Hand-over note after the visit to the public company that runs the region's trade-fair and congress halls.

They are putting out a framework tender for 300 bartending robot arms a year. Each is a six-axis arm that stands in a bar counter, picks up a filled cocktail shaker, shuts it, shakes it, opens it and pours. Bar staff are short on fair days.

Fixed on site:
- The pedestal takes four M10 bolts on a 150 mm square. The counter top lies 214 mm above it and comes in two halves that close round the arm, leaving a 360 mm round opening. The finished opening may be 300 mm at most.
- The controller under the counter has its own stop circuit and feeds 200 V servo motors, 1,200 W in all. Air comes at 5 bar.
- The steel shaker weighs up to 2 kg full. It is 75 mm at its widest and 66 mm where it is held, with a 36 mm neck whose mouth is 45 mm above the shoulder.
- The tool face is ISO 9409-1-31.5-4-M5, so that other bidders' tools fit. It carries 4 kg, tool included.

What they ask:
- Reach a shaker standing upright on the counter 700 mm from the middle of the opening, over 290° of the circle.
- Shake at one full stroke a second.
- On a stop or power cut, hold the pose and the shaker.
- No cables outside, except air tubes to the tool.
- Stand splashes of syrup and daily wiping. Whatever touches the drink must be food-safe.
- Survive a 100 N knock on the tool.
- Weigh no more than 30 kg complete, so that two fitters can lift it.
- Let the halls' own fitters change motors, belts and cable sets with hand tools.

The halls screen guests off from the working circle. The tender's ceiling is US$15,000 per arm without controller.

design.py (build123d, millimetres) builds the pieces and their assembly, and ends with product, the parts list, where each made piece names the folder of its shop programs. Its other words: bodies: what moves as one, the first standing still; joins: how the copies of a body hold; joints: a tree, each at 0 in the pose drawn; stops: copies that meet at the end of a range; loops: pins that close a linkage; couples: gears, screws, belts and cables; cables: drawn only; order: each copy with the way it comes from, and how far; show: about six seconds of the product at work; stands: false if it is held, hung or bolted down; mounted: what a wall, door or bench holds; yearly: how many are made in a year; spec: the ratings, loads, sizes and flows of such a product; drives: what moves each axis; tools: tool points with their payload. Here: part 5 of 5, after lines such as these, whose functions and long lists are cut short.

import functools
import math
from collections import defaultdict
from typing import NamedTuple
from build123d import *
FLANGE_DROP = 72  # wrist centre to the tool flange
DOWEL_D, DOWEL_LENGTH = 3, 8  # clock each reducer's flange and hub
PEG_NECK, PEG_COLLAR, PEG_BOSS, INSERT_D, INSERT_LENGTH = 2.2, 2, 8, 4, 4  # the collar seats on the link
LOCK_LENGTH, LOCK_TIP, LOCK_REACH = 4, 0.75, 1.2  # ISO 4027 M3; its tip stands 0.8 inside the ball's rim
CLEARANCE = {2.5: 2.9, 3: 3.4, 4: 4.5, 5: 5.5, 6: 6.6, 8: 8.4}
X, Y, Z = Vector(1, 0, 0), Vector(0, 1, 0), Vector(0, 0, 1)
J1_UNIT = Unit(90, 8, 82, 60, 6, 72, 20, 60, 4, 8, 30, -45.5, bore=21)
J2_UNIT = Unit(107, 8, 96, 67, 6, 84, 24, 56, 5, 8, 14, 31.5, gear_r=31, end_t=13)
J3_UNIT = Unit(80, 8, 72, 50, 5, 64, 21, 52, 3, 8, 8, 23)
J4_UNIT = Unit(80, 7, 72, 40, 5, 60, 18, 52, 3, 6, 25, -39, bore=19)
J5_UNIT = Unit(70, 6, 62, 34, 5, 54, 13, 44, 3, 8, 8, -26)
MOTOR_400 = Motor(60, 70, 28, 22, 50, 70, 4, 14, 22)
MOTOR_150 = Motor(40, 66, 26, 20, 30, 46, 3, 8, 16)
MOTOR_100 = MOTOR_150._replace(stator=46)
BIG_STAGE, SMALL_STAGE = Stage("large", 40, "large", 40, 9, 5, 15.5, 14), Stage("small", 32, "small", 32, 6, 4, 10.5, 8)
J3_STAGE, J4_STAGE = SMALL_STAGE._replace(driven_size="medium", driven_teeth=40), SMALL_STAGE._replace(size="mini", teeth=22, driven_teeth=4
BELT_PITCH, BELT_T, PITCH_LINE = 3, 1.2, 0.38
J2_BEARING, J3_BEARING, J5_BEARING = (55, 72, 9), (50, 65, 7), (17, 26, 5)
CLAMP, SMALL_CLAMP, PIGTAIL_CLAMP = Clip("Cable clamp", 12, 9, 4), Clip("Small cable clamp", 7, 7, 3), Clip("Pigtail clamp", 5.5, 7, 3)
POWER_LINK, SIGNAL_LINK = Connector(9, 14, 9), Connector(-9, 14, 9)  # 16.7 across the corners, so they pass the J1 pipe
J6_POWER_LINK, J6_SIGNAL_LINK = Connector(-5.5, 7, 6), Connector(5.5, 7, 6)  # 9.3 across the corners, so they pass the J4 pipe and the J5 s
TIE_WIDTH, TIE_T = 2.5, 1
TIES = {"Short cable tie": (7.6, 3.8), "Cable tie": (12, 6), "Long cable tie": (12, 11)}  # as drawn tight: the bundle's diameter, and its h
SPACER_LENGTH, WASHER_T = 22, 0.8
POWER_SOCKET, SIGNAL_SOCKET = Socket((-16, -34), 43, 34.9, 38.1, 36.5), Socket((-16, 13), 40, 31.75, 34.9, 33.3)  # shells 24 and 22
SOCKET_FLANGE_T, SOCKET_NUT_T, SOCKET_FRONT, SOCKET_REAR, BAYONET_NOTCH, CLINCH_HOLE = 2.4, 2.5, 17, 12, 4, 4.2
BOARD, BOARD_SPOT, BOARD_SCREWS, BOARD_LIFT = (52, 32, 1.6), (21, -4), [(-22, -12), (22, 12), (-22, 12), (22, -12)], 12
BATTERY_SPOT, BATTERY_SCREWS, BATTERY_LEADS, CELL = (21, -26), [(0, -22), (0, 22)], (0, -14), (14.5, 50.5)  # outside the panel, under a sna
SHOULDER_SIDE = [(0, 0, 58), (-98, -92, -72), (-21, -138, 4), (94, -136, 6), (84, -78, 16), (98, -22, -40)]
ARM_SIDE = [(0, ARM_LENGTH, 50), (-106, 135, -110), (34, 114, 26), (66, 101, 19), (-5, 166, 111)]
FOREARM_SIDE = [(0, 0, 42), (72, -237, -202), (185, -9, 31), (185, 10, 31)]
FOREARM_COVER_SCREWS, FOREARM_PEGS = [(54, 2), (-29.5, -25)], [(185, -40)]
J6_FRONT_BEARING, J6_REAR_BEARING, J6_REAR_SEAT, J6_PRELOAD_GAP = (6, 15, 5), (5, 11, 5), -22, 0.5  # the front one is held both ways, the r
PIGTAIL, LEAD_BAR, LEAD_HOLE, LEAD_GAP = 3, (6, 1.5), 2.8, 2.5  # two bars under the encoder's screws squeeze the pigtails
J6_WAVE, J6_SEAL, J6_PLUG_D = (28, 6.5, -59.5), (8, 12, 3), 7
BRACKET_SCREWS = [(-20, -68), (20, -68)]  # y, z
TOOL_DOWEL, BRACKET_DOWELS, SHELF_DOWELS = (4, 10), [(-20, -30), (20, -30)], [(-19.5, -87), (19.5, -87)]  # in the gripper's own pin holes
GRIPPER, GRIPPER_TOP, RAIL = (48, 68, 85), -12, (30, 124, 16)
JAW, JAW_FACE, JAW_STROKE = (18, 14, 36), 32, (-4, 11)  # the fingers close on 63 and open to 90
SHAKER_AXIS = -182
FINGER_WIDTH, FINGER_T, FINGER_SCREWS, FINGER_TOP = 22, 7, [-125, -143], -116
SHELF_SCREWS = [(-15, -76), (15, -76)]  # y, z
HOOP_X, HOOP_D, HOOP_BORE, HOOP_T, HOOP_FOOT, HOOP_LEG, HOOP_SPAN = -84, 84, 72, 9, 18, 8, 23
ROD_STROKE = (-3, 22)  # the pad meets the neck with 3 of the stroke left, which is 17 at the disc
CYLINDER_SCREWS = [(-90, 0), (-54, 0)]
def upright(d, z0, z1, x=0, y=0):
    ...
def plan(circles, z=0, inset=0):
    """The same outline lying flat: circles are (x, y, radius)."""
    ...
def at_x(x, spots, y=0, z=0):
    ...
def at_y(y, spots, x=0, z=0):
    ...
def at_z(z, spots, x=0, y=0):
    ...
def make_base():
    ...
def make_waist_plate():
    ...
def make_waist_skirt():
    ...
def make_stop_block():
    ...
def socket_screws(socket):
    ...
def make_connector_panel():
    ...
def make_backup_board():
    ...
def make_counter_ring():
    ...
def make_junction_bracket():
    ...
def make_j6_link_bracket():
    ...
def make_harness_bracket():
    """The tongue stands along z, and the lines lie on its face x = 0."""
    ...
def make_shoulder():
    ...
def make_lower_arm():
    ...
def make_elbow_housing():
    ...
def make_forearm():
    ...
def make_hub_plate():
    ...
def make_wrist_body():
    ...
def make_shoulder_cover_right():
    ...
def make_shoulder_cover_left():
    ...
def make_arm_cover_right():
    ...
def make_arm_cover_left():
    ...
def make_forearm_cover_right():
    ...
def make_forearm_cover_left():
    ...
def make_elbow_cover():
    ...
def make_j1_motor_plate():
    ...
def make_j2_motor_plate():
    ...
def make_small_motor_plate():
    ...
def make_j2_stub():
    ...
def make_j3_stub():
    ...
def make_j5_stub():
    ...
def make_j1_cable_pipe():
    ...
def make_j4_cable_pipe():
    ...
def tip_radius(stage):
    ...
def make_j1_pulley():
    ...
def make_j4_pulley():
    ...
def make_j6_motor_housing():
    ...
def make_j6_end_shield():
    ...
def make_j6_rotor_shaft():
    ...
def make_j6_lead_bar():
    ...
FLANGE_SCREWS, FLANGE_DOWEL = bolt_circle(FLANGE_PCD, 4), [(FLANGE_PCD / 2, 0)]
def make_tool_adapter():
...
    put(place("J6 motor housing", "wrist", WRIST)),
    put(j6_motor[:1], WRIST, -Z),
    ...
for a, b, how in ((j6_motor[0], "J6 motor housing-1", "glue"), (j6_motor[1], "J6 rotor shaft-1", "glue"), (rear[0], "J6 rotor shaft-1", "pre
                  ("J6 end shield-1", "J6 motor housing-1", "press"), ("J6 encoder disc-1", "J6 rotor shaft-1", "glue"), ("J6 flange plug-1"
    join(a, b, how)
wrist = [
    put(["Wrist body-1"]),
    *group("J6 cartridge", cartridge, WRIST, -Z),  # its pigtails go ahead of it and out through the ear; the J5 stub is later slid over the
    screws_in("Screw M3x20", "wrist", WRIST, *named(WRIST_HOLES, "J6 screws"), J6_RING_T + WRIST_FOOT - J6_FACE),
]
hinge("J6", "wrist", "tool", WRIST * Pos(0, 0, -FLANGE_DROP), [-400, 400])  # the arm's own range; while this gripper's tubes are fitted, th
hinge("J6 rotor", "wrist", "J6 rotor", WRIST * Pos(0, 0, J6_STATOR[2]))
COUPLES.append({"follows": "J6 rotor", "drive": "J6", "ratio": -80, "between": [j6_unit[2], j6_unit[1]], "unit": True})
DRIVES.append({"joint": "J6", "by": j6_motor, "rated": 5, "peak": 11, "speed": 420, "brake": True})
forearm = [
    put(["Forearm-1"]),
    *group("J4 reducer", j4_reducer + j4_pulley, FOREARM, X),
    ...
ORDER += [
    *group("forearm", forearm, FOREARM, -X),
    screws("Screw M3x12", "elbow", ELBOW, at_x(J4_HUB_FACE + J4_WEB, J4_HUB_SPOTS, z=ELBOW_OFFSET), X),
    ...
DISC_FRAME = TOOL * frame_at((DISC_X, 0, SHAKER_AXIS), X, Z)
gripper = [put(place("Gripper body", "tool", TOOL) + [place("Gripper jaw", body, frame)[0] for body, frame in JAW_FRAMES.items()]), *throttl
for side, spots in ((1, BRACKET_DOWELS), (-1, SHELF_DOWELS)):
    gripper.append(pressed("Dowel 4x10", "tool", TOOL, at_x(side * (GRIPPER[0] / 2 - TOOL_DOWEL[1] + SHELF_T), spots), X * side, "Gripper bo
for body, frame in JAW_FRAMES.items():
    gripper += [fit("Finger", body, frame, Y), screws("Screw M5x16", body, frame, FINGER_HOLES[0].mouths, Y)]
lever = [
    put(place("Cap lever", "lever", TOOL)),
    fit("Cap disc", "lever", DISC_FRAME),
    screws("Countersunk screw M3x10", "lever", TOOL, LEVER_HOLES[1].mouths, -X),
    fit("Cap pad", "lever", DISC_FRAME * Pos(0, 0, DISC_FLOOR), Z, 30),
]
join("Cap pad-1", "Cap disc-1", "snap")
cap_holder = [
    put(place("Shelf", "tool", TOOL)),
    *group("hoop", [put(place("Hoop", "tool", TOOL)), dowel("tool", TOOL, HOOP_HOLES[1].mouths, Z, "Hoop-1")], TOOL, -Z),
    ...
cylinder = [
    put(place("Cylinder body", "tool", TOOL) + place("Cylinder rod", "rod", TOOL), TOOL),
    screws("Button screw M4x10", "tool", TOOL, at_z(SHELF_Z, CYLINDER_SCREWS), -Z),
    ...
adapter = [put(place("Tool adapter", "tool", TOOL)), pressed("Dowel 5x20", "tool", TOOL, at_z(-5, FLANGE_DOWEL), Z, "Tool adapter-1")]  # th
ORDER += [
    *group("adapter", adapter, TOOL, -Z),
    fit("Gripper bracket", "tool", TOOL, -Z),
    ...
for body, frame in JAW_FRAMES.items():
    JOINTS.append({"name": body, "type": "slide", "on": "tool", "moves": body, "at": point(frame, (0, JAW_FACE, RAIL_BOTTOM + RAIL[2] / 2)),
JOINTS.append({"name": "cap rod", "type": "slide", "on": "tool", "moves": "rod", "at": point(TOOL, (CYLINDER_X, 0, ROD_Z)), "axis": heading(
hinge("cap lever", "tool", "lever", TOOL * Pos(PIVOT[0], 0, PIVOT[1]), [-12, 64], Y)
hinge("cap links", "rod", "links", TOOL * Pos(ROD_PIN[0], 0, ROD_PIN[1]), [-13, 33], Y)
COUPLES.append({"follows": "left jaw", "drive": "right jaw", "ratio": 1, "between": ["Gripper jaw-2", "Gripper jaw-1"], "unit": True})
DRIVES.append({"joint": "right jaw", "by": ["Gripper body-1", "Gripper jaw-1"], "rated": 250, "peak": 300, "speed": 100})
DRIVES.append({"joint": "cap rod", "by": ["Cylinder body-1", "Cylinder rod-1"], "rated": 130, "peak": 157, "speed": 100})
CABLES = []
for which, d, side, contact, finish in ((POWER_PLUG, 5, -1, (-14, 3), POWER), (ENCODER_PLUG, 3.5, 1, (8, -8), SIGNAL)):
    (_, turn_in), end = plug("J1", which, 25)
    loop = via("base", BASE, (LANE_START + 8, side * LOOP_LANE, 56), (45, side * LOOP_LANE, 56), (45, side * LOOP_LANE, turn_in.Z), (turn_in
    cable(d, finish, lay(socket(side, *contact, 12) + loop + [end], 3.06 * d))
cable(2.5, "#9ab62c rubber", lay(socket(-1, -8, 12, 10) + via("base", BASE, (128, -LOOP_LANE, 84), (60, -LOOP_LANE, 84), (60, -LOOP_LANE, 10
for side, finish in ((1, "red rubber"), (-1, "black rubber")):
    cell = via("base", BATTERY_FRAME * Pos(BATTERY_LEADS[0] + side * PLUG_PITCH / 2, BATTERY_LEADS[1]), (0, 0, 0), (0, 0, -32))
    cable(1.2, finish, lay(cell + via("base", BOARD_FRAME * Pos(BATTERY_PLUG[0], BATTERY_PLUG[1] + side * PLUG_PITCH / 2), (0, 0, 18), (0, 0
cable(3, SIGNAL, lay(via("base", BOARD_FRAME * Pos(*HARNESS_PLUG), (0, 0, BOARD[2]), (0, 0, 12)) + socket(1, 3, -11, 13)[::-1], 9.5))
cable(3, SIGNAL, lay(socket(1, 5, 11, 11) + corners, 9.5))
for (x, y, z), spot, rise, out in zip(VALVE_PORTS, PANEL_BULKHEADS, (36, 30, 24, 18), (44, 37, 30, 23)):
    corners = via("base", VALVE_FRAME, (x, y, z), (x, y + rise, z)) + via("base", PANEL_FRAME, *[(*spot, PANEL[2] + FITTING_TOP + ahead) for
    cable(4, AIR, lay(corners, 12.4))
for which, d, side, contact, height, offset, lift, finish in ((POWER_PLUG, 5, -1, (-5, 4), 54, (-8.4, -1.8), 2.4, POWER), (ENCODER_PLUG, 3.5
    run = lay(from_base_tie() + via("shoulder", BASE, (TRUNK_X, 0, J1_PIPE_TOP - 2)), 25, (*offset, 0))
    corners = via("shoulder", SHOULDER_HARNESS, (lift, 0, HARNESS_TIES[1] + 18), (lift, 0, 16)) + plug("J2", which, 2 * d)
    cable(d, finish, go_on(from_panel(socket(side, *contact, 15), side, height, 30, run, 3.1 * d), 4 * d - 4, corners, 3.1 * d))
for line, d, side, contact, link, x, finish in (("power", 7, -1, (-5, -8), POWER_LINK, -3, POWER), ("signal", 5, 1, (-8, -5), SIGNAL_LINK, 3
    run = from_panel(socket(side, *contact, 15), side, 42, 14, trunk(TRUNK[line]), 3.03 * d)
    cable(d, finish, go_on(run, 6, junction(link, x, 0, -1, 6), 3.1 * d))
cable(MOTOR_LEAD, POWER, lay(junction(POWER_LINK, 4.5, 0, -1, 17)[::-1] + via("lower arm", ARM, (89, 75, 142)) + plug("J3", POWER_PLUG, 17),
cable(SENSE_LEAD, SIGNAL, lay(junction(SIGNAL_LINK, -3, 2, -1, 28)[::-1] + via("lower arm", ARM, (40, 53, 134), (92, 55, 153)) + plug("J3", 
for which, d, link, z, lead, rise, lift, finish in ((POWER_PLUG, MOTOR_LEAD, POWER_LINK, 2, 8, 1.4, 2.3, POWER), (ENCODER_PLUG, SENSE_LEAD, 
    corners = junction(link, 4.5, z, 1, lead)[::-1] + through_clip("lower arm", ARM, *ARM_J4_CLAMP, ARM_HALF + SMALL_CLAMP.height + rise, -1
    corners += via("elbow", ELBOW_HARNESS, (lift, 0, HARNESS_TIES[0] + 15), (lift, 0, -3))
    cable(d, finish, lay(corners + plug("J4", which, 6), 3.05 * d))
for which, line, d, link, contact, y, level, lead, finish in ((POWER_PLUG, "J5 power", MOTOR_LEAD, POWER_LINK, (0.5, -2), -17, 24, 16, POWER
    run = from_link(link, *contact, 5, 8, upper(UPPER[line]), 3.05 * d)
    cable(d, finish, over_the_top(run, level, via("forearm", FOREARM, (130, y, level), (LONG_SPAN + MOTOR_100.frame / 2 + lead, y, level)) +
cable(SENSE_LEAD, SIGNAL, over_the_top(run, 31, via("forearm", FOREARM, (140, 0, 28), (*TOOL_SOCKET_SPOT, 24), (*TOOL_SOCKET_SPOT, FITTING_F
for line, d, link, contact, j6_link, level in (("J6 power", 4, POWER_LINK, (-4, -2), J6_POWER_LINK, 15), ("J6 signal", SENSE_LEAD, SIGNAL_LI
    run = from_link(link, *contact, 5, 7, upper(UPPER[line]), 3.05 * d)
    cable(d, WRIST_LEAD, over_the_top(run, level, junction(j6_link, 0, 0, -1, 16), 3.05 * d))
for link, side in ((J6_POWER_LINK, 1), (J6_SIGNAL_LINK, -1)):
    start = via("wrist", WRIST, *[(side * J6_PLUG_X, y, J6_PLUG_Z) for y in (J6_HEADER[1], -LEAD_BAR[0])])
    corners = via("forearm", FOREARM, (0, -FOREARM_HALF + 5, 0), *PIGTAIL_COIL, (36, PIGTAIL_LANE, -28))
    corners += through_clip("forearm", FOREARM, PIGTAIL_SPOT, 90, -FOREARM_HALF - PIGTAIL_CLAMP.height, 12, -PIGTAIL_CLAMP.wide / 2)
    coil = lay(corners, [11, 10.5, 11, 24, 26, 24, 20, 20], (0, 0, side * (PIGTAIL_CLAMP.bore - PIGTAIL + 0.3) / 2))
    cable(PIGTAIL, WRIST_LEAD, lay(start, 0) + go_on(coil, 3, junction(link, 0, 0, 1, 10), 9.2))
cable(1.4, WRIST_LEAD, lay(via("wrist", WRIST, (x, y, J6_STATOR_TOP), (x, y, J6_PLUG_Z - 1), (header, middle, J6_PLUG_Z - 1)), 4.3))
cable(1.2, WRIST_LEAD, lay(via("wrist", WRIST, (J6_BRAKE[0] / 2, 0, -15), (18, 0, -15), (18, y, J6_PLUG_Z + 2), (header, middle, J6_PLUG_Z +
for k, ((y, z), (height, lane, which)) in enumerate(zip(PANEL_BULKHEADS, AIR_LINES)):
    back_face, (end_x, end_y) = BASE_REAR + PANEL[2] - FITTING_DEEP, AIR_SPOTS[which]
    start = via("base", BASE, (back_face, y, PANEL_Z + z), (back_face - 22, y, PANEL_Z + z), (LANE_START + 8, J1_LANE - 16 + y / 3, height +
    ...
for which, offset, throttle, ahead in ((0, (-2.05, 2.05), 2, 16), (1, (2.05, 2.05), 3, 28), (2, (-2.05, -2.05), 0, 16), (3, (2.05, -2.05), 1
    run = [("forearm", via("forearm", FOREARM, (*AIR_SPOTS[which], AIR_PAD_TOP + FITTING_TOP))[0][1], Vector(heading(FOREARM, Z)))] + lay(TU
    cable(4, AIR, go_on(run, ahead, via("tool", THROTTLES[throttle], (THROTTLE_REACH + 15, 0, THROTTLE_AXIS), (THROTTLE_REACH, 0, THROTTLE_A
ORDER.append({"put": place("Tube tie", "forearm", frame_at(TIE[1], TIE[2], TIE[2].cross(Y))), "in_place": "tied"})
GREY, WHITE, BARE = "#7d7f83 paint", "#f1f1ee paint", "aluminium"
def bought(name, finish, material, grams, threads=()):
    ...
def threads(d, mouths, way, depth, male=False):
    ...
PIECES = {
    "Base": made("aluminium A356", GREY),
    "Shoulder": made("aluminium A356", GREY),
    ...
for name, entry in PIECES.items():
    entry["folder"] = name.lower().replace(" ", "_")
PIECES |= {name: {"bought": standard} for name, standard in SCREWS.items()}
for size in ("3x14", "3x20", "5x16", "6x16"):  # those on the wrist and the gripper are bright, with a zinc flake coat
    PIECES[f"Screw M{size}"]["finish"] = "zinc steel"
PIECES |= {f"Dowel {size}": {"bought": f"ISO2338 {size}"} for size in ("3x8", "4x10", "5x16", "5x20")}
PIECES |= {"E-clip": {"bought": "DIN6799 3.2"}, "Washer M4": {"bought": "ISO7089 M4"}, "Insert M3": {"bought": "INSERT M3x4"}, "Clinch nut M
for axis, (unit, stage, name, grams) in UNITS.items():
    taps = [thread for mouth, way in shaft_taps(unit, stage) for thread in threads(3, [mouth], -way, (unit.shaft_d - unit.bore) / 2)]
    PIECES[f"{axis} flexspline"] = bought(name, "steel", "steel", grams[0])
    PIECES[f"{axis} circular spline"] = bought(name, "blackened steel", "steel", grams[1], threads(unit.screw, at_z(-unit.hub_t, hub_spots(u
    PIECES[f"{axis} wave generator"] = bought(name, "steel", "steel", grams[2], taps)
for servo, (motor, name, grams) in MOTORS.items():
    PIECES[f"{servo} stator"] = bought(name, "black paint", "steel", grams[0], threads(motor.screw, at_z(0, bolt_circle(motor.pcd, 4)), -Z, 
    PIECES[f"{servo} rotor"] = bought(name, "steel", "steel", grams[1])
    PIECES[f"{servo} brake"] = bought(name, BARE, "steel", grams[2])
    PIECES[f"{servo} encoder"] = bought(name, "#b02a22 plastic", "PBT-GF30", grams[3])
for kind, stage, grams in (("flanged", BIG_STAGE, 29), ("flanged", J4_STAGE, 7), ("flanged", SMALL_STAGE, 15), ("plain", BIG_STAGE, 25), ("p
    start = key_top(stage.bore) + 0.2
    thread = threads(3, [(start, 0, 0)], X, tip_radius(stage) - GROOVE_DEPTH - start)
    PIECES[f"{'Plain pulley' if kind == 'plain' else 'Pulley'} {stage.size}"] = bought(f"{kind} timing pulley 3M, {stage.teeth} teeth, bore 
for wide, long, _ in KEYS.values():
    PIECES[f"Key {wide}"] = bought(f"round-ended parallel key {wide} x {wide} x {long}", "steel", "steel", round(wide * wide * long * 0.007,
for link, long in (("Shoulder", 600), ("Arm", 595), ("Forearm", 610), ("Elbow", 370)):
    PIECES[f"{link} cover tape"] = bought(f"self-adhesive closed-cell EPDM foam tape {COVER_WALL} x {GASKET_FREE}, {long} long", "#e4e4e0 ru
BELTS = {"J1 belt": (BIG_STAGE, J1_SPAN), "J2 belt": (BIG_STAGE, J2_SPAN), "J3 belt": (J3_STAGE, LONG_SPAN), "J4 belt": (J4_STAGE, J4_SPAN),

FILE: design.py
for name, (stage, span) in BELTS.items():
    length = BELT_PITCH * round(plan([(0, 0, tip_radius(stage)), (span, 0, tip_radius(stage.driven))], inset=-PITCH_LINE).length / BELT_PITCH)
    PIECES[name] = bought(f"glass-corded timing belt {length}-3M-{stage.width}", "black rubber", "rubber CR", round(length * stage.width / 400))
for side, grams in (("inner", (35, 22)), ("outer", (48, 30))):
    PIECES[f"J2 bearing {side}"] = bought("sealed ball bearing 6811-2RS 55 x 72 x 9", "steel", "steel", grams[0])
    PIECES[f"J3 bearing {side}"] = bought("sealed ball bearing 6810-2RS 50 x 65 x 7", "steel", "steel", grams[1])
    PIECES |= {f"{name} bearing {side}": {"bought": f"BEARING {number}"} for name, number in (("J5", 6803), ("J6 front", 696), ("J6 rear", 685))}
J6_REDUCER, J6_MOTOR = "sealed strain wave reducer size 11, 80:1, rated 5 Nm, peak 11, rare shock at least 25, with D-bore input, ISO 9409 output flange and crossed-roller bearing", "frameless servo motor 35 mm 48 V 50 W 0.1 Nm"
J6_HOLD, J6_SENSE = "power-off brake 24 V 0.1 Nm with D-bore hub", "17-bit multi-turn absolute kit encoder 5 V, with plastic hub for bonding, and keyed headers for its own lead and the motor's"
LINKS = {  # poles, colour, grams
    "Power": ("2.2 mm pitch, 24 poles 250 V 3 A", "black", 2.5), "Signal": ("1.25 mm pitch, 30 poles 50 V 1 A", "#e6dfc8", 2),
    "J6 power": ("2.2 mm pitch, 5 poles 250 V 5 A", "black", 0.8), "J6 signal": ("1.25 mm pitch, 7 poles 50 V 1 A", "#e6dfc8", 0.7),
}
for name, (poles, colour, grams) in LINKS.items():
    PIECES |= {f"{name} link {half}": bought(f"slim keyed latching wire-to-wire connector, {poles}, with panel ears", f"{colour} plastic", "PA6 V0", grams) for half in ("socket", "plug")}
BATTERY_BOX_NAME = "closed holder for one AA cell, with snap lid, two M3 brass inserts and leads"
GRIPPER_NAME, CYLINDER_NAME = "double-acting parallel gripper cylinder, bore 40, stroke 30, jaws geared by rack and pinion, with pin holes in both faces", "compact air cylinder 20 x 25 with single knuckle joint"
THROTTLE_NAME = "one-way throttle elbow fitting M5, push-in 4 mm"
PIECES |= {
    "J6 reducer case": bought(J6_REDUCER, "blackened steel", "steel", 260),
    "J6 output flange": bought(J6_REDUCER, "steel", "steel", 130, threads(5, at_z(-FLANGE_DROP, FLANGE_SCREWS), Z, 8)),
    "J6 wave generator": bought(J6_REDUCER, "steel", "steel", 30),
    "J6 input seal": bought(J6_REDUCER, "black rubber", "rubber NBR", 0.4),
    "J6 flange plug": bought("sealing plug for a 7 mm bore", "black rubber", "rubber NBR", 0.2),
    "J6 wave washer": bought("bearing preload wave washer 10.8 x 8.6, 10 N", "steel", "spring steel", 0.05) | {"flexible": True},
    "J6 stator": bought(J6_MOTOR, "copper", "steel", 48),
    "J6 magnet ring": bought(J6_MOTOR, "steel", "steel", 22),
    "J6 brake coil": bought(J6_HOLD, "blackened steel", "steel", 30),
    "J6 brake disc": bought(J6_HOLD, "steel", "steel", 6),
    "J6 encoder head": bought(J6_SENSE, "green plastic", "PBT-GF30", 6),
    "J6 encoder disc": bought(J6_SENSE, "black plastic", "PBT-GF30", 2),
    "Spacer": bought("spacer sleeve 8 x 4.5 x 22", "zinc steel", "steel", 6),
    "Lead spacer": bought("spacer sleeve 4.5 x 2.7 x 2.5", "brass", "brass", 0.2),
    "Grommet": bought("split rubber grommet for a 3 mm lead in an 8 mm hole", "black rubber", "rubber", 0.2),
    "Earth lug": bought("angled ring terminal M4 for the earth wire", "tin", "copper", 2),
    "Pivot pin": bought("grooved clevis pin 4 x 24.5", "steel", "stainless steel 304", 2.8),
    "Link pin": bought("grooved clevis pin 4 x 15", "steel", "stainless steel 304", 1.9),
    "Tube tie": bought("nylon cable tie 4 x 100", "#eeeee6 plastic", "PA6", 0.4),
    "Standoff": bought("hexagon standoff M3 x 12, tapped through", "brass", "brass", 2, threads(3, [(0, 0, 0)], Z, BOARD_LIFT)),
    "Stop buffer": bought("buffer pad 24 x 11 x 5, 90 Shore A", "black rubber", "rubber NBR", 1.6),
    "Ball stud": bought("ball stud, 4 mm ball, M3 x 4", "steel", "stainless steel 303", 0.9, threads(3, [(0, 0, PEG_COLLAR)], Z, INSERT_LENGTH, True)),
    "Cone set screw M3x4": bought("cone-point socket set screw ISO 4027 M3 x 4", "steel", "stainless steel 304", 0.15, threads(3, [(0, 0, 0)], -Z, LOCK_LENGTH - (3 - LOCK_TIP) / 2, True)),
    "Power socket": bought("box receptacle MIL-DTL-26482 24-31, 31 poles 600 V 13 A, with nut plate, for motors and brakes", "nickel", "aluminium", 60, threads(3, at_z(0, socket_screws(POWER_SOCKET)), -Z, SOCKET_FLANGE_T + SOCKET_NUT_T)),
    "Signal socket": bought("box receptacle MIL-DTL-26482 22-55, 55 poles 7.5 A, with nut plate, for encoders, valves and tool", "nickel", "aluminium", 55, threads(3, at_z(0, socket_screws(SIGNAL_SOCKET)), -Z, SOCKET_FLANGE_T + SOCKET_NUT_T)),
    "Valve block": bought("plug-in manifold of 10 mm valves 24 V 0.4 W: a 3/2 dump valve, two double-solenoid 5/2 valves, and a pilot check spacer with a release button", BARE, "aluminium", 350),
    "Battery holder": bought(BATTERY_BOX_NAME, "black plastic", "PP", 10, threads(3, at_z(0, BATTERY_SCREWS), Z, 5)),
    "Battery lid": bought(BATTERY_BOX_NAME, "black plastic", "PP", 1.5),
    "Battery": bought("primary lithium cell ER14505 3.6 V", "#3a2f8f plastic", "steel", 18),
    "Toothed washer": bought("toothed lock washer DIN 6798 M4", "zinc steel", "steel", 0.1),
    "Cable bush": bought("split ribbed rubber cable bush for a 12 mm hole", "black rubber", "rubber", 0.3),
    **{clip.piece: bought(f"cushioned P-clip for a {clip.bore} mm bundle, M{clip.screw}", "zinc steel", "steel", grams) for clip, grams in ((CLAMP, 4), (SMALL_CLAMP, 2), (PIGTAIL_CLAMP, 1.5))},
    **{name: bought(f"nylon cable tie {TIE_WIDTH} x {long}", "black plastic", "PA6", 0.2) for name, long in zip(TIES, (70, 100, 120))},
    "Air bulkhead": bought("push-in bulkhead union 3.2 to 4 mm, M8", "nickel", "brass", 7, threads(8, [(0, 0, 0)], -Z, FITTING_DEEP, True)),
    "Tool socket": bought("panel socket M8, 8 poles 30 V 1 A, with plug-in back", "black plastic", "brass", 6, threads(8, [(0, 0, 0)], -Z, FITTING_DEEP, True)),
    "Throttle stem": bought(THROTTLE_NAME, "brass", "brass", 6, threads(5, [(0, 0, 0)], -Z, 4, True)),
    "Throttle elbow": bought(THROTTLE_NAME, "black plastic", "PBT-GF30", 2),
    "Throttle collar": bought(THROTTLE_NAME, "#3d55e0 plastic", "acetal (POM)", 0.3),
    "Gripper body": bought(GRIPPER_NAME, BARE, "aluminium", 820, threads(6, at_x(GRIPPER[0] / 2, BRACKET_SCREWS), -X, 12) + threads(6, at_x(SHELF_REAR, SHELF_SCREWS), X, 12) + threads(5, at_y(-GRIPPER[1] / 2, GRIPPER_PORTS), Y, 6)),
    "Gripper jaw": bought(GRIPPER_NAME, "steel", "stainless steel 420", 112, threads(5, at_y(JAW_FACE, [(0, z) for z in FINGER_SCREWS]), -Y, JAW[1])),
    "Cylinder body": bought(CYLINDER_NAME, BARE, "aluminium", 110, threads(4, at_z(SHELF_TOP, CYLINDER_SCREWS), Z, 8) + threads(5, at_z(CYLINDER_TOP, CYLINDER_PORTS), -Z, 5)),
    "Cylinder rod": bought(CYLINDER_NAME, "steel", "stainless steel 304", 50),
}


def copies(piece, shape):
    return [location * shape for location in PLACES[piece]]


if __name__ == "__main__":
    assembly = Compound(children=[
        *copies("Base", make_base()),  # Base
        *copies("Waist plate", make_waist_plate()),  # Waist plate
        *copies("Waist skirt", make_waist_skirt()),  # Waist skirt
        *copies("Stop block", make_stop_block()),  # Stop block
        *copies("Connector panel", make_connector_panel()),  # Connector panel
        *copies("Backup board", make_backup_board()),  # Backup board
        *copies("Counter ring", make_counter_ring()),  # Counter ring
        *copies("Shoulder", make_shoulder()),  # Shoulder
        *copies("Lower arm", make_lower_arm()),  # Lower arm
        *copies("Junction bracket", make_junction_bracket()),  # Junction bracket
        *copies("J6 link bracket", make_j6_link_bracket()),  # J6 link bracket
        *copies("Harness bracket", make_harness_bracket()),  # Harness bracket
        *copies("Elbow housing", make_elbow_housing()),  # Elbow housing
        *copies("Forearm", make_forearm()),  # Forearm
        *copies("Hub plate", make_hub_plate()),  # Hub plate
        *copies("Wrist body", make_wrist_body()),  # Wrist body
        *copies("Shoulder cover left", make_shoulder_cover_left()),  # Shoulder cover left
        *copies("Shoulder cover right", make_shoulder_cover_right()),  # Shoulder cover right
        *copies("Arm cover left", make_arm_cover_left()),  # Arm cover left
        *copies("Arm cover right", make_arm_cover_right()),  # Arm cover right
        *copies("Forearm cover left", make_forearm_cover_left()),  # Forearm cover left
        *copies("Forearm cover right", make_forearm_cover_right()),  # Forearm cover right
        *copies("Elbow cover", make_elbow_cover()),  # Elbow cover
        *copies("J1 motor plate", make_j1_motor_plate()),  # J1 motor plate
        *copies("J2 motor plate", make_j2_motor_plate()),  # J2 motor plate
        *copies("Small motor plate", make_small_motor_plate()),  # Small motor plate
        *copies("J1 pulley", make_j1_pulley()),  # J1 pulley
        *copies("J4 pulley", make_j4_pulley()),  # J4 pulley
        *copies("J1 cable pipe", make_j1_cable_pipe()),  # J1 cable pipe
        *copies("J4 cable pipe", make_j4_cable_pipe()),  # J4 cable pipe
        *copies("J2 stub", make_j2_stub()),  # J2 stub
        *copies("J3 stub", make_j3_stub()),  # J3 stub
        *copies("J5 stub", make_j5_stub()),  # J5 stub
        *copies("J6 rotor shaft", make_j6_rotor_shaft()),  # J6 rotor shaft
        *copies("J6 motor housing", make_j6_motor_housing()),  # J6 motor housing
        *copies("J6 end shield", make_j6_end_shield()),  # J6 end shield
        *copies("J6 lead bar", make_j6_lead_bar()),  # J6 lead bar
        *copies("Tool adapter", make_tool_adapter()),  # Tool adapter
        *copies("Gripper bracket", make_gripper_bracket()),  # Gripper bracket
        *copies("Finger", make_finger()),  # Finger
        *copies("Shelf", make_shelf()),  # Shelf
        *copies("Hoop", make_hoop()),  # Hoop
        *copies("Pivot block", make_pivot_block()),  # Pivot block
        *copies("Cap lever", make_cap_lever()),  # Cap lever
        *copies("Cap link", make_cap_link()),  # Cap link
        *copies("Cap disc", make_cap_disc()),  # Cap disc
        *copies("Cap pad", make_cap_pad()),  # Cap pad
        *copies("J1 flexspline", make_unit_flange(J1_UNIT)),  # J1 flexspline
        *copies("J1 circular spline", make_unit_hub(J1_UNIT)),  # J1 circular spline
        *copies("J1 wave generator", make_unit_input(J1_UNIT, BIG_STAGE)),  # J1 wave generator
        *copies("J2 flexspline", make_unit_flange(J2_UNIT)),  # J2 flexspline
        *copies("J2 circular spline", make_unit_hub(J2_UNIT)),  # J2 circular spline
        *copies("J2 wave generator", make_unit_input(J2_UNIT, BIG_STAGE)),  # J2 wave generator
        *copies("J3 flexspline", make_unit_flange(J3_UNIT)),  # J3 flexspline
        *copies("J3 circular spline", make_unit_hub(J3_UNIT)),  # J3 circular spline

        *copies("J3 wave generator", make_unit_input(J3_UNIT, J3_STAGE)),  # J3 wave generator
        *copies("J4 flexspline", make_unit_flange(J4_UNIT)),  # J4 flexspline
        *copies("J4 circular spline", make_unit_hub(J4_UNIT)),  # J4 circular spline
        *copies("J4 wave generator", make_unit_input(J4_UNIT, J4_STAGE)),  # J4 wave generator
        *copies("J5 flexspline", make_unit_flange(J5_UNIT)),  # J5 flexspline
        *copies("J5 circular spline", make_unit_hub(J5_UNIT)),  # J5 circular spline
        *copies("J5 wave generator", make_unit_input(J5_UNIT, SMALL_STAGE)),  # J5 wave generator
        *copies("Servo 400 W stator", make_motor_stator(MOTOR_400)),  # Servo 400 W stator
        *copies("Servo 400 W rotor", make_motor_rotor(MOTOR_400, BIG_STAGE)),  # Servo 400 W rotor
        *copies("Servo 400 W brake", make_motor_brake(MOTOR_400)),  # Servo 400 W brake
        *copies("Servo 400 W encoder", make_motor_encoder(MOTOR_400)),  # Servo 400 W encoder
        *copies("Servo 150 W stator", make_motor_stator(MOTOR_150)),  # Servo 150 W stator
        *copies("Servo 150 W rotor", make_motor_rotor(MOTOR_150, J3_STAGE)),  # Servo 150 W rotor
        *copies("Servo 150 W brake", make_motor_brake(MOTOR_150)),  # Servo 150 W brake
        *copies("Servo 150 W encoder", make_motor_encoder(MOTOR_150)),  # Servo 150 W encoder
        *copies("Servo 100 W stator", make_motor_stator(MOTOR_100)),  # Servo 100 W stator
        *copies("Servo 100 W rotor", make_motor_rotor(MOTOR_100, SMALL_STAGE)),  # Servo 100 W rotor
        *copies("Servo 100 W brake", make_motor_brake(MOTOR_100)),  # Servo 100 W brake
        *copies("Servo 100 W encoder", make_motor_encoder(MOTOR_100)),  # Servo 100 W encoder
        *copies("Pulley large", make_pulley(BIG_STAGE, flanged=True)),  # Pulley large
        *copies("Pulley mini", make_pulley(J4_STAGE, flanged=True)),  # Pulley mini
        *copies("Pulley small", make_pulley(SMALL_STAGE, flanged=True)),  # Pulley small
        *copies("Plain pulley large", make_pulley(BIG_STAGE, flanged=False)),  # Plain pulley large
        *copies("Plain pulley medium", make_pulley(J3_STAGE.driven, flanged=False)),  # Plain pulley medium
        *copies("Plain pulley small", make_pulley(SMALL_STAGE, flanged=False)),  # Plain pulley small
        *copies("Key 5", make_key(BIG_STAGE.bore)),  # Key 5
        *copies("Key 3", make_key(SMALL_STAGE.bore)),  # Key 3
        *copies("J1 belt", make_belt(*BELTS["J1 belt"])),  # J1 belt
        *copies("J2 belt", make_belt(*BELTS["J2 belt"])),  # J2 belt
        *copies("J3 belt", make_belt(*BELTS["J3 belt"])),  # J3 belt
        *copies("J4 belt", make_belt(*BELTS["J4 belt"])),  # J4 belt
        *copies("Long belt", make_belt(*BELTS["Long belt"])),  # Long belt
        *copies("J2 bearing inner", make_bearing_inner(J2_BEARING)),  # J2 bearing inner
        *copies("J2 bearing outer", make_bearing_outer(J2_BEARING)),  # J2 bearing outer
        *copies("J3 bearing inner", make_bearing_inner(J3_BEARING)),  # J3 bearing inner
        *copies("J3 bearing outer", make_bearing_outer(J3_BEARING)),  # J3 bearing outer
        *copies("J5 bearing inner", make_bearing_inner(J5_BEARING)),  # J5 bearing inner
        *copies("J5 bearing outer", make_bearing_outer(J5_BEARING)),  # J5 bearing outer
        *copies("J6 front bearing inner", make_bearing_inner(J6_FRONT_BEARING)),  # J6 front bearing inner
        *copies("J6 front bearing outer", make_bearing_outer(J6_FRONT_BEARING)),  # J6 front bearing outer
        *copies("J6 rear bearing inner", make_bearing_inner(J6_REAR_BEARING)),  # J6 rear bearing inner
        *copies("J6 rear bearing outer", make_bearing_outer(J6_REAR_BEARING)),  # J6 rear bearing outer
        *copies("J6 wave washer", ring(10.8, 8.6, 0, J6_PRELOAD_GAP + 0.2)),  # J6 wave washer
        *copies("J6 reducer case", make_j6_case()),  # J6 reducer case
        *copies("J6 output flange", make_j6_flange()),  # J6 output flange
        *copies("J6 wave generator", make_j6_wave_generator()),  # J6 wave generator
        *copies("J6 input seal", make_j6_seal()),  # J6 input seal
        *copies("J6 flange plug", built([upright(J6_PLUG_D + 0.8, 0, 3)])),  # J6 flange plug
        *copies("J6 stator", make_j6_stator()),  # J6 stator
        *copies("J6 magnet ring", make_j6_rotor()),  # J6 magnet ring
        *copies("J6 brake coil", make_j6_brake(moving=False)),  # J6 brake coil
        *copies("J6 brake disc", make_j6_brake(moving=True)),  # J6 brake disc
        *copies("J6 encoder head", make_j6_encoder(moving=False)),  # J6 encoder head
        *copies("J6 encoder disc", make_j6_encoder(moving=True)),  # J6 encoder disc
        *copies("Spacer", ring(8, CLEARANCE[4], 0, SPACER_LENGTH)),  # Spacer
        *copies("Lead spacer", ring(4.5, 2.7, 0, LEAD_GAP)),  # Lead spacer
        *copies("Grommet", make_grommet()),  # Grommet
        *copies("Thin nut M8", make_thin_nut()),  # Thin nut M8
        *copies("Earth lug", make_earth_lug()),  # Earth lug
        *copies("Standoff", make_standoff()),  # Standoff
        *copies("Stop buffer", make_buffer()),  # Stop buffer
        *copies("Shoulder cover tape", make_side_tape(SHOULDER_SIDE)),  # Shoulder cover tape
        *copies("Arm cover tape", make_side_tape(ARM_SIDE)),  # Arm cover tape
        *copies("Forearm cover tape", make_side_tape(FOREARM_SIDE, FOREARM_COVER_SCREWS)),  # Forearm cover tape
        *copies("Elbow cover tape", make_elbow_tape()),  # Elbow cover tape
        *copies("Ball stud", make_ball_stud()),  # Ball stud
        *copies("Insert M3", ring(INSERT_D, 3, -INSERT_LENGTH, 0)),  # Insert M3
        *copies("Clinch nut M3", make_clinch_nut()),  # Clinch nut M3
        *copies("Washer M4", ring(9, 4.3, 0, WASHER_T)),  # Washer M4
        *copies("Pivot pin", make_clevis_pin(PIVOT_GRIP)),  # Pivot pin
        *copies("Link pin", make_clevis_pin(LINK_GRIP)),  # Link pin
        *copies("E-clip", make_e_clip()),  # E-clip
        *copies("Power socket", make_socket(POWER_SOCKET)),  # Power socket
        *copies("Signal socket", make_socket(SIGNAL_SOCKET)),  # Signal socket
        *copies("Valve block", make_valve_block()),  # Valve block
        *copies("Battery holder", make_battery_holder()),  # Battery holder
        *copies("Battery lid", make_battery_lid()),  # Battery lid
        *copies("Toothed washer", ring(8, 4.3, 0, 0.5)),  # Toothed washer
        *copies("Cable bush", make_cable_bush()),  # Cable bush
        *copies("Battery", make_battery()),  # Battery
        *copies("Power link socket", make_link_socket(POWER_LINK)),  # Power link socket
        *copies("Power link plug", make_link_plug(POWER_LINK)),  # Power link plug
        *copies("Signal link socket", make_link_socket(SIGNAL_LINK)),  # Signal link socket
        *copies("Signal link plug", make_link_plug(SIGNAL_LINK)),  # Signal link plug
        *copies("J6 power link socket", make_link_socket(J6_POWER_LINK)),  # J6 power link socket
        *copies("J6 power link plug", make_link_plug(J6_POWER_LINK)),  # J6 power link plug
        *copies("J6 signal link socket", make_link_socket(J6_SIGNAL_LINK)),  # J6 signal link socket
        *copies("J6 signal link plug", make_link_plug(J6_SIGNAL_LINK)),  # J6 signal link plug
        *copies("Cable clamp", make_cable_clamp(CLAMP)),  # Cable clamp
        *copies("Small cable clamp", make_cable_clamp(SMALL_CLAMP)),  # Small cable clamp
        *copies("Pigtail clamp", make_cable_clamp(PIGTAIL_CLAMP)),  # Pigtail clamp
        *copies("Short cable tie", make_cable_tie(*TIES["Short cable tie"])),  # Short cable tie
        *copies("Cable tie", make_cable_tie(*TIES["Cable tie"])),  # Cable tie
        *copies("Long cable tie", make_cable_tie(*TIES["Long cable tie"])),  # Long cable tie
        *copies("Air bulkhead", make_bulkhead()),  # Air bulkhead
        *copies("Tool socket", make_tool_socket()),  # Tool socket
        *copies("Throttle stem", make_throttle_stem()),  # Throttle stem
        *copies("Throttle elbow", make_throttle_elbow()),  # Throttle elbow
        *copies("Throttle collar", make_throttle_collar()),  # Throttle collar
        *copies("Gripper body", make_gripper_body()),  # Gripper body
        *copies("Gripper jaw", make_gripper_jaw()),  # Gripper jaw
        *copies("Cylinder body", make_cylinder_body()),  # Cylinder body
        *copies("Cylinder rod", make_cylinder_rod()),  # Cylinder rod
        *copies("Tube tie", make_tube_tie()),  # Tube tie
        *copies("Dowel 3x8", make_dowel(DOWEL_D, DOWEL_LENGTH)),  # Dowel 3x8
        *copies("Dowel 4x10", make_dowel(*TOOL_DOWEL)),  # Dowel 4x10
        *copies("Dowel 5x16", make_dowel(5, 16)),  # Dowel 5x16
        *copies("Dowel 5x20", make_dowel(5, 20)),  # Dowel 5x20
        *copies("Screw M2.5x30", make_screw("ISO4762 M2.5x30")),  # Screw M2.5x30
        *copies("Screw M3x10", make_screw("ISO4762 M3x10")),  # Screw M3x10
        *copies("Screw M3x12", make_screw("ISO4762 M3x12")),  # Screw M3x12
        *copies("Screw M3x14", make_screw("ISO4762 M3x14")),  # Screw M3x14
        *copies("Screw M3x16", make_screw("ISO4762 M3x16")),  # Screw M3x16
        *copies("Screw M3x20", make_screw("ISO4762 M3x20")),  # Screw M3x20
        *copies("Screw M3x25", make_screw("ISO4762 M3x25")),  # Screw M3x25
        *copies("Screw M4x12", make_screw("ISO4762 M4x12")),  # Screw M4x12
        *copies("Screw M4x16", make_screw("ISO4762 M4x16")),  # Screw M4x16
        *copies("Screw M4x30", make_screw("ISO4762 M4x30")),  # Screw M4x30
        *copies("Screw M4x40", make_screw("ISO4762 M4x40")),  # Screw M4x40
        *copies("Screw M5x16", make_screw("ISO4762 M5x16")),  # Screw M5x16
        *copies("Screw M5x20", make_screw("ISO4762 M5x20")),  # Screw M5x20
        *copies("Screw M6x12", make_screw("ISO4762 M6x12")),  # Screw M6x12
        *copies("Screw M6x16", make_screw("ISO4762 M6x16")),  # Screw M6x16
        *copies("Button screw M3x6", make_screw("ISO7380 M3x6")),  # Button screw M3x6
        *copies("Button screw M3x8", make_screw("ISO7380 M3x8")),  # Button screw M3x8
        *copies("Button screw M3x10", make_screw("ISO7380 M3x10")),  # Button screw M3x10
        *copies("Button screw M4x10", make_screw("ISO7380 M4x10")),  # Button screw M4x10
        *copies("Button screw M4x12", make_screw("ISO7380 M4x12")),  # Button screw M4x12
        *copies("Button screw M5x20", make_screw("ISO7380 M5x20")),  # Button screw M5x20
        *copies("Countersunk screw M3x6", make_screw("ISO10642 M3x6")),  # Countersunk screw M3x6
        *copies("Countersunk screw M3x10", make_screw("ISO10642 M3x10")),  # Countersunk screw M3x10
        *copies("Countersunk screw M6x16", make_screw("ISO10642 M6x16")),  # Countersunk screw M6x16
        *copies("Cone set screw M3x4", make_lock_screw()),  # Cone set screw M3x4
        *copies("Set screw M3x3", make_screw("ISO4026 M3x3")),  # Set screw M3x3
        *copies("Set screw M3x8", make_screw("ISO4026 M3x8")),  # Set screw M3x8
    ])

product = {
    "name": "Six-axis bartending arm with shaker gripper",
    "yearly": 300,
    "pieces": PIECES,
    "bodies": dict(BODIES),
    "joins": JOINS,
    "joints": JOINTS,
    "couples": COUPLES,
    "loops": [{"between": ["links", "lever"], "at": point(TOOL, (CRANK_PIN[0], 0, CRANK_PIN[1])), "axis": heading(TOOL, Y)}],
    "stops": [
        {"joint": "right jaw", "at": JAW_STROKE[1], "between": ["Gripper jaw-1", "Gripper body-1"]},
        {"joint": "right jaw", "at": JAW_STROKE[0], "between": ["Gripper jaw-1", "Gripper jaw-2"]},
        *[{"joint": "cap rod", "at": end, "between": ["Cylinder rod-1", "Cylinder body-1"]} for end in ROD_STROKE],
    ],
    "drives": DRIVES,
    "tools": [{"on": "Gripper body-1", "at": point(TOOL, (0, 0, SHAKER_AXIS)), "payload_kg": 2}],  # 4 kg with the gripper
    # Supply, all from the controller under the counter, whose two-channel stop circuit cuts the amplifiers and the 24 V of brakes and valves:
    #   200 V three-phase from five amplifiers, power socket (13 A a pole): J1, J2 2.8 A (8.4 peak), own 5 mm leads; J3 1.1 A (3.3), in the 7 mm trunk;
    #     J4, J5 0.9 A (2.7), trunk, power link (3 A a pole), 4.5 mm leads
    #   48 V three-phase from the sixth, power socket: J6 1.6 A (4.8 peak), trunk, power link (two poles a phase), 4 mm lead, J6 power link (5 A), pigtail; the wrist has no higher voltage in it
    #   24 V 2 A from the brake outputs, in the same leads: six brakes of 0.3 A
    #   earth from the power socket to the lug on the waist plate, and by a core in each 200 V lead to the motor's frame, which is bolted to its link on bare faces
    #   5 V 0.6 A from the encoder inputs, signal socket: J1, J2 own 3.5 mm leads; J3 in the 5 mm trunk; J4 to J6 trunk, signal link, 3 mm leads; J6 on by its signal link and pigtail
    #   3.6 V from the cell through the fuse and diode of the backup board, which is spliced to the encoders' battery pairs behind the signal socket
    #   24 V 1 A from the I/O board, signal socket: four valve coils and the dump valve's, 20 mA each; eight tool lines through trunk and signal link to the tool socket
    #   air at 5 bar through the dump valve to the two 5/2 valves: two lines to the gripper, two to the cap cylinder
    # A stop, or a loss of 24 V, drops the dump valve and vents the supply and the cap cylinder. The 5/2 valves are detented and stay as they are, so nothing starts;
    # check valves keep the shaker in the jaws until the button on the manifold is pressed.
    # Poles. Power socket: 18 phases, 12 brake wires, earth = 31 of 31, screens on the shell. Power link: 12 phase poles, 6 brake wires, 2 earths, 3 screens = 23 of 24.
    # Signal socket: 6 x 4 encoder wires, 6 screens, cell voltage, 7 valve wires, 8 tool lines = 46 of 55. Signal link: 3 x 6 encoder wires, 8 tool lines, 4 screens = 30 of 30.
    "cables": CABLES,
    "order": ORDER,
    "stands": False,
    "mounted": ["Base-1", "Counter ring-1"],

    "show": [
        {"move": {"J1": 35, "J2": 45, "J3": -15, "J5": -120, "right jaw": JAW_STROKE[1], "cap rod": ROD_STROKE[1]}, "seconds": 1.2},
        {"move": {"right jaw": -2, "cap rod": 0}, "seconds": 0.4},
        {"move": {"J1": 0, "J2": 10, "J3": -30, "J5": -70}, "seconds": 0.7},
        {"move": {"J3": -10, "J4": 30, "J5": -105}, "seconds": 0.35},
        {"move": {"J3": -45, "J4": -30, "J5": -45}, "seconds": 0.35},
        {"move": {"J3": -10, "J4": 30, "J5": -105}, "seconds": 0.35},
        {"move": {"J3": -45, "J4": -30, "J5": -45}, "seconds": 0.35},
        {"move": {"J1": -45, "J2": 35, "J3": -20, "J4": 0, "J5": -105, "cap rod": ROD_STROKE[1]}, "seconds": 0.8},
        {"move": {"J6": 110}, "seconds": 0.7},
        {"move": {"J1": 0, "J2": 0, "J3": 0, "J5": 0, "J6": 0, "right jaw": 0, "cap rod": 0}, "seconds": 1.1},
    ],
    "spec": {
        "grams": 25500,  # estimate: 22.5 kg of arm, 2 of gripper, 1 of ring
        "volts": 200,
        "watts": 1200,
        "loads": [  # the grip, and a knock on hoop and disc
            {"on": "Finger-1", "newtons": 250, "way": heading(TOOL, Y), "at": point(TOOL, (0, *FINGER[5]))},
            {"on": "Hoop-1", "newtons": 100, "way": heading(TOOL, -X), "at": point(TOOL, (HOOP_X + HOOP_T, HOOP_BORE / 2 + 2, SHAKER_AXIS))},
            {"on": "Cap disc-1", "newtons": 100, "way": heading(TOOL, X), "at": point(DISC_FRAME)},
        ],
    },
}
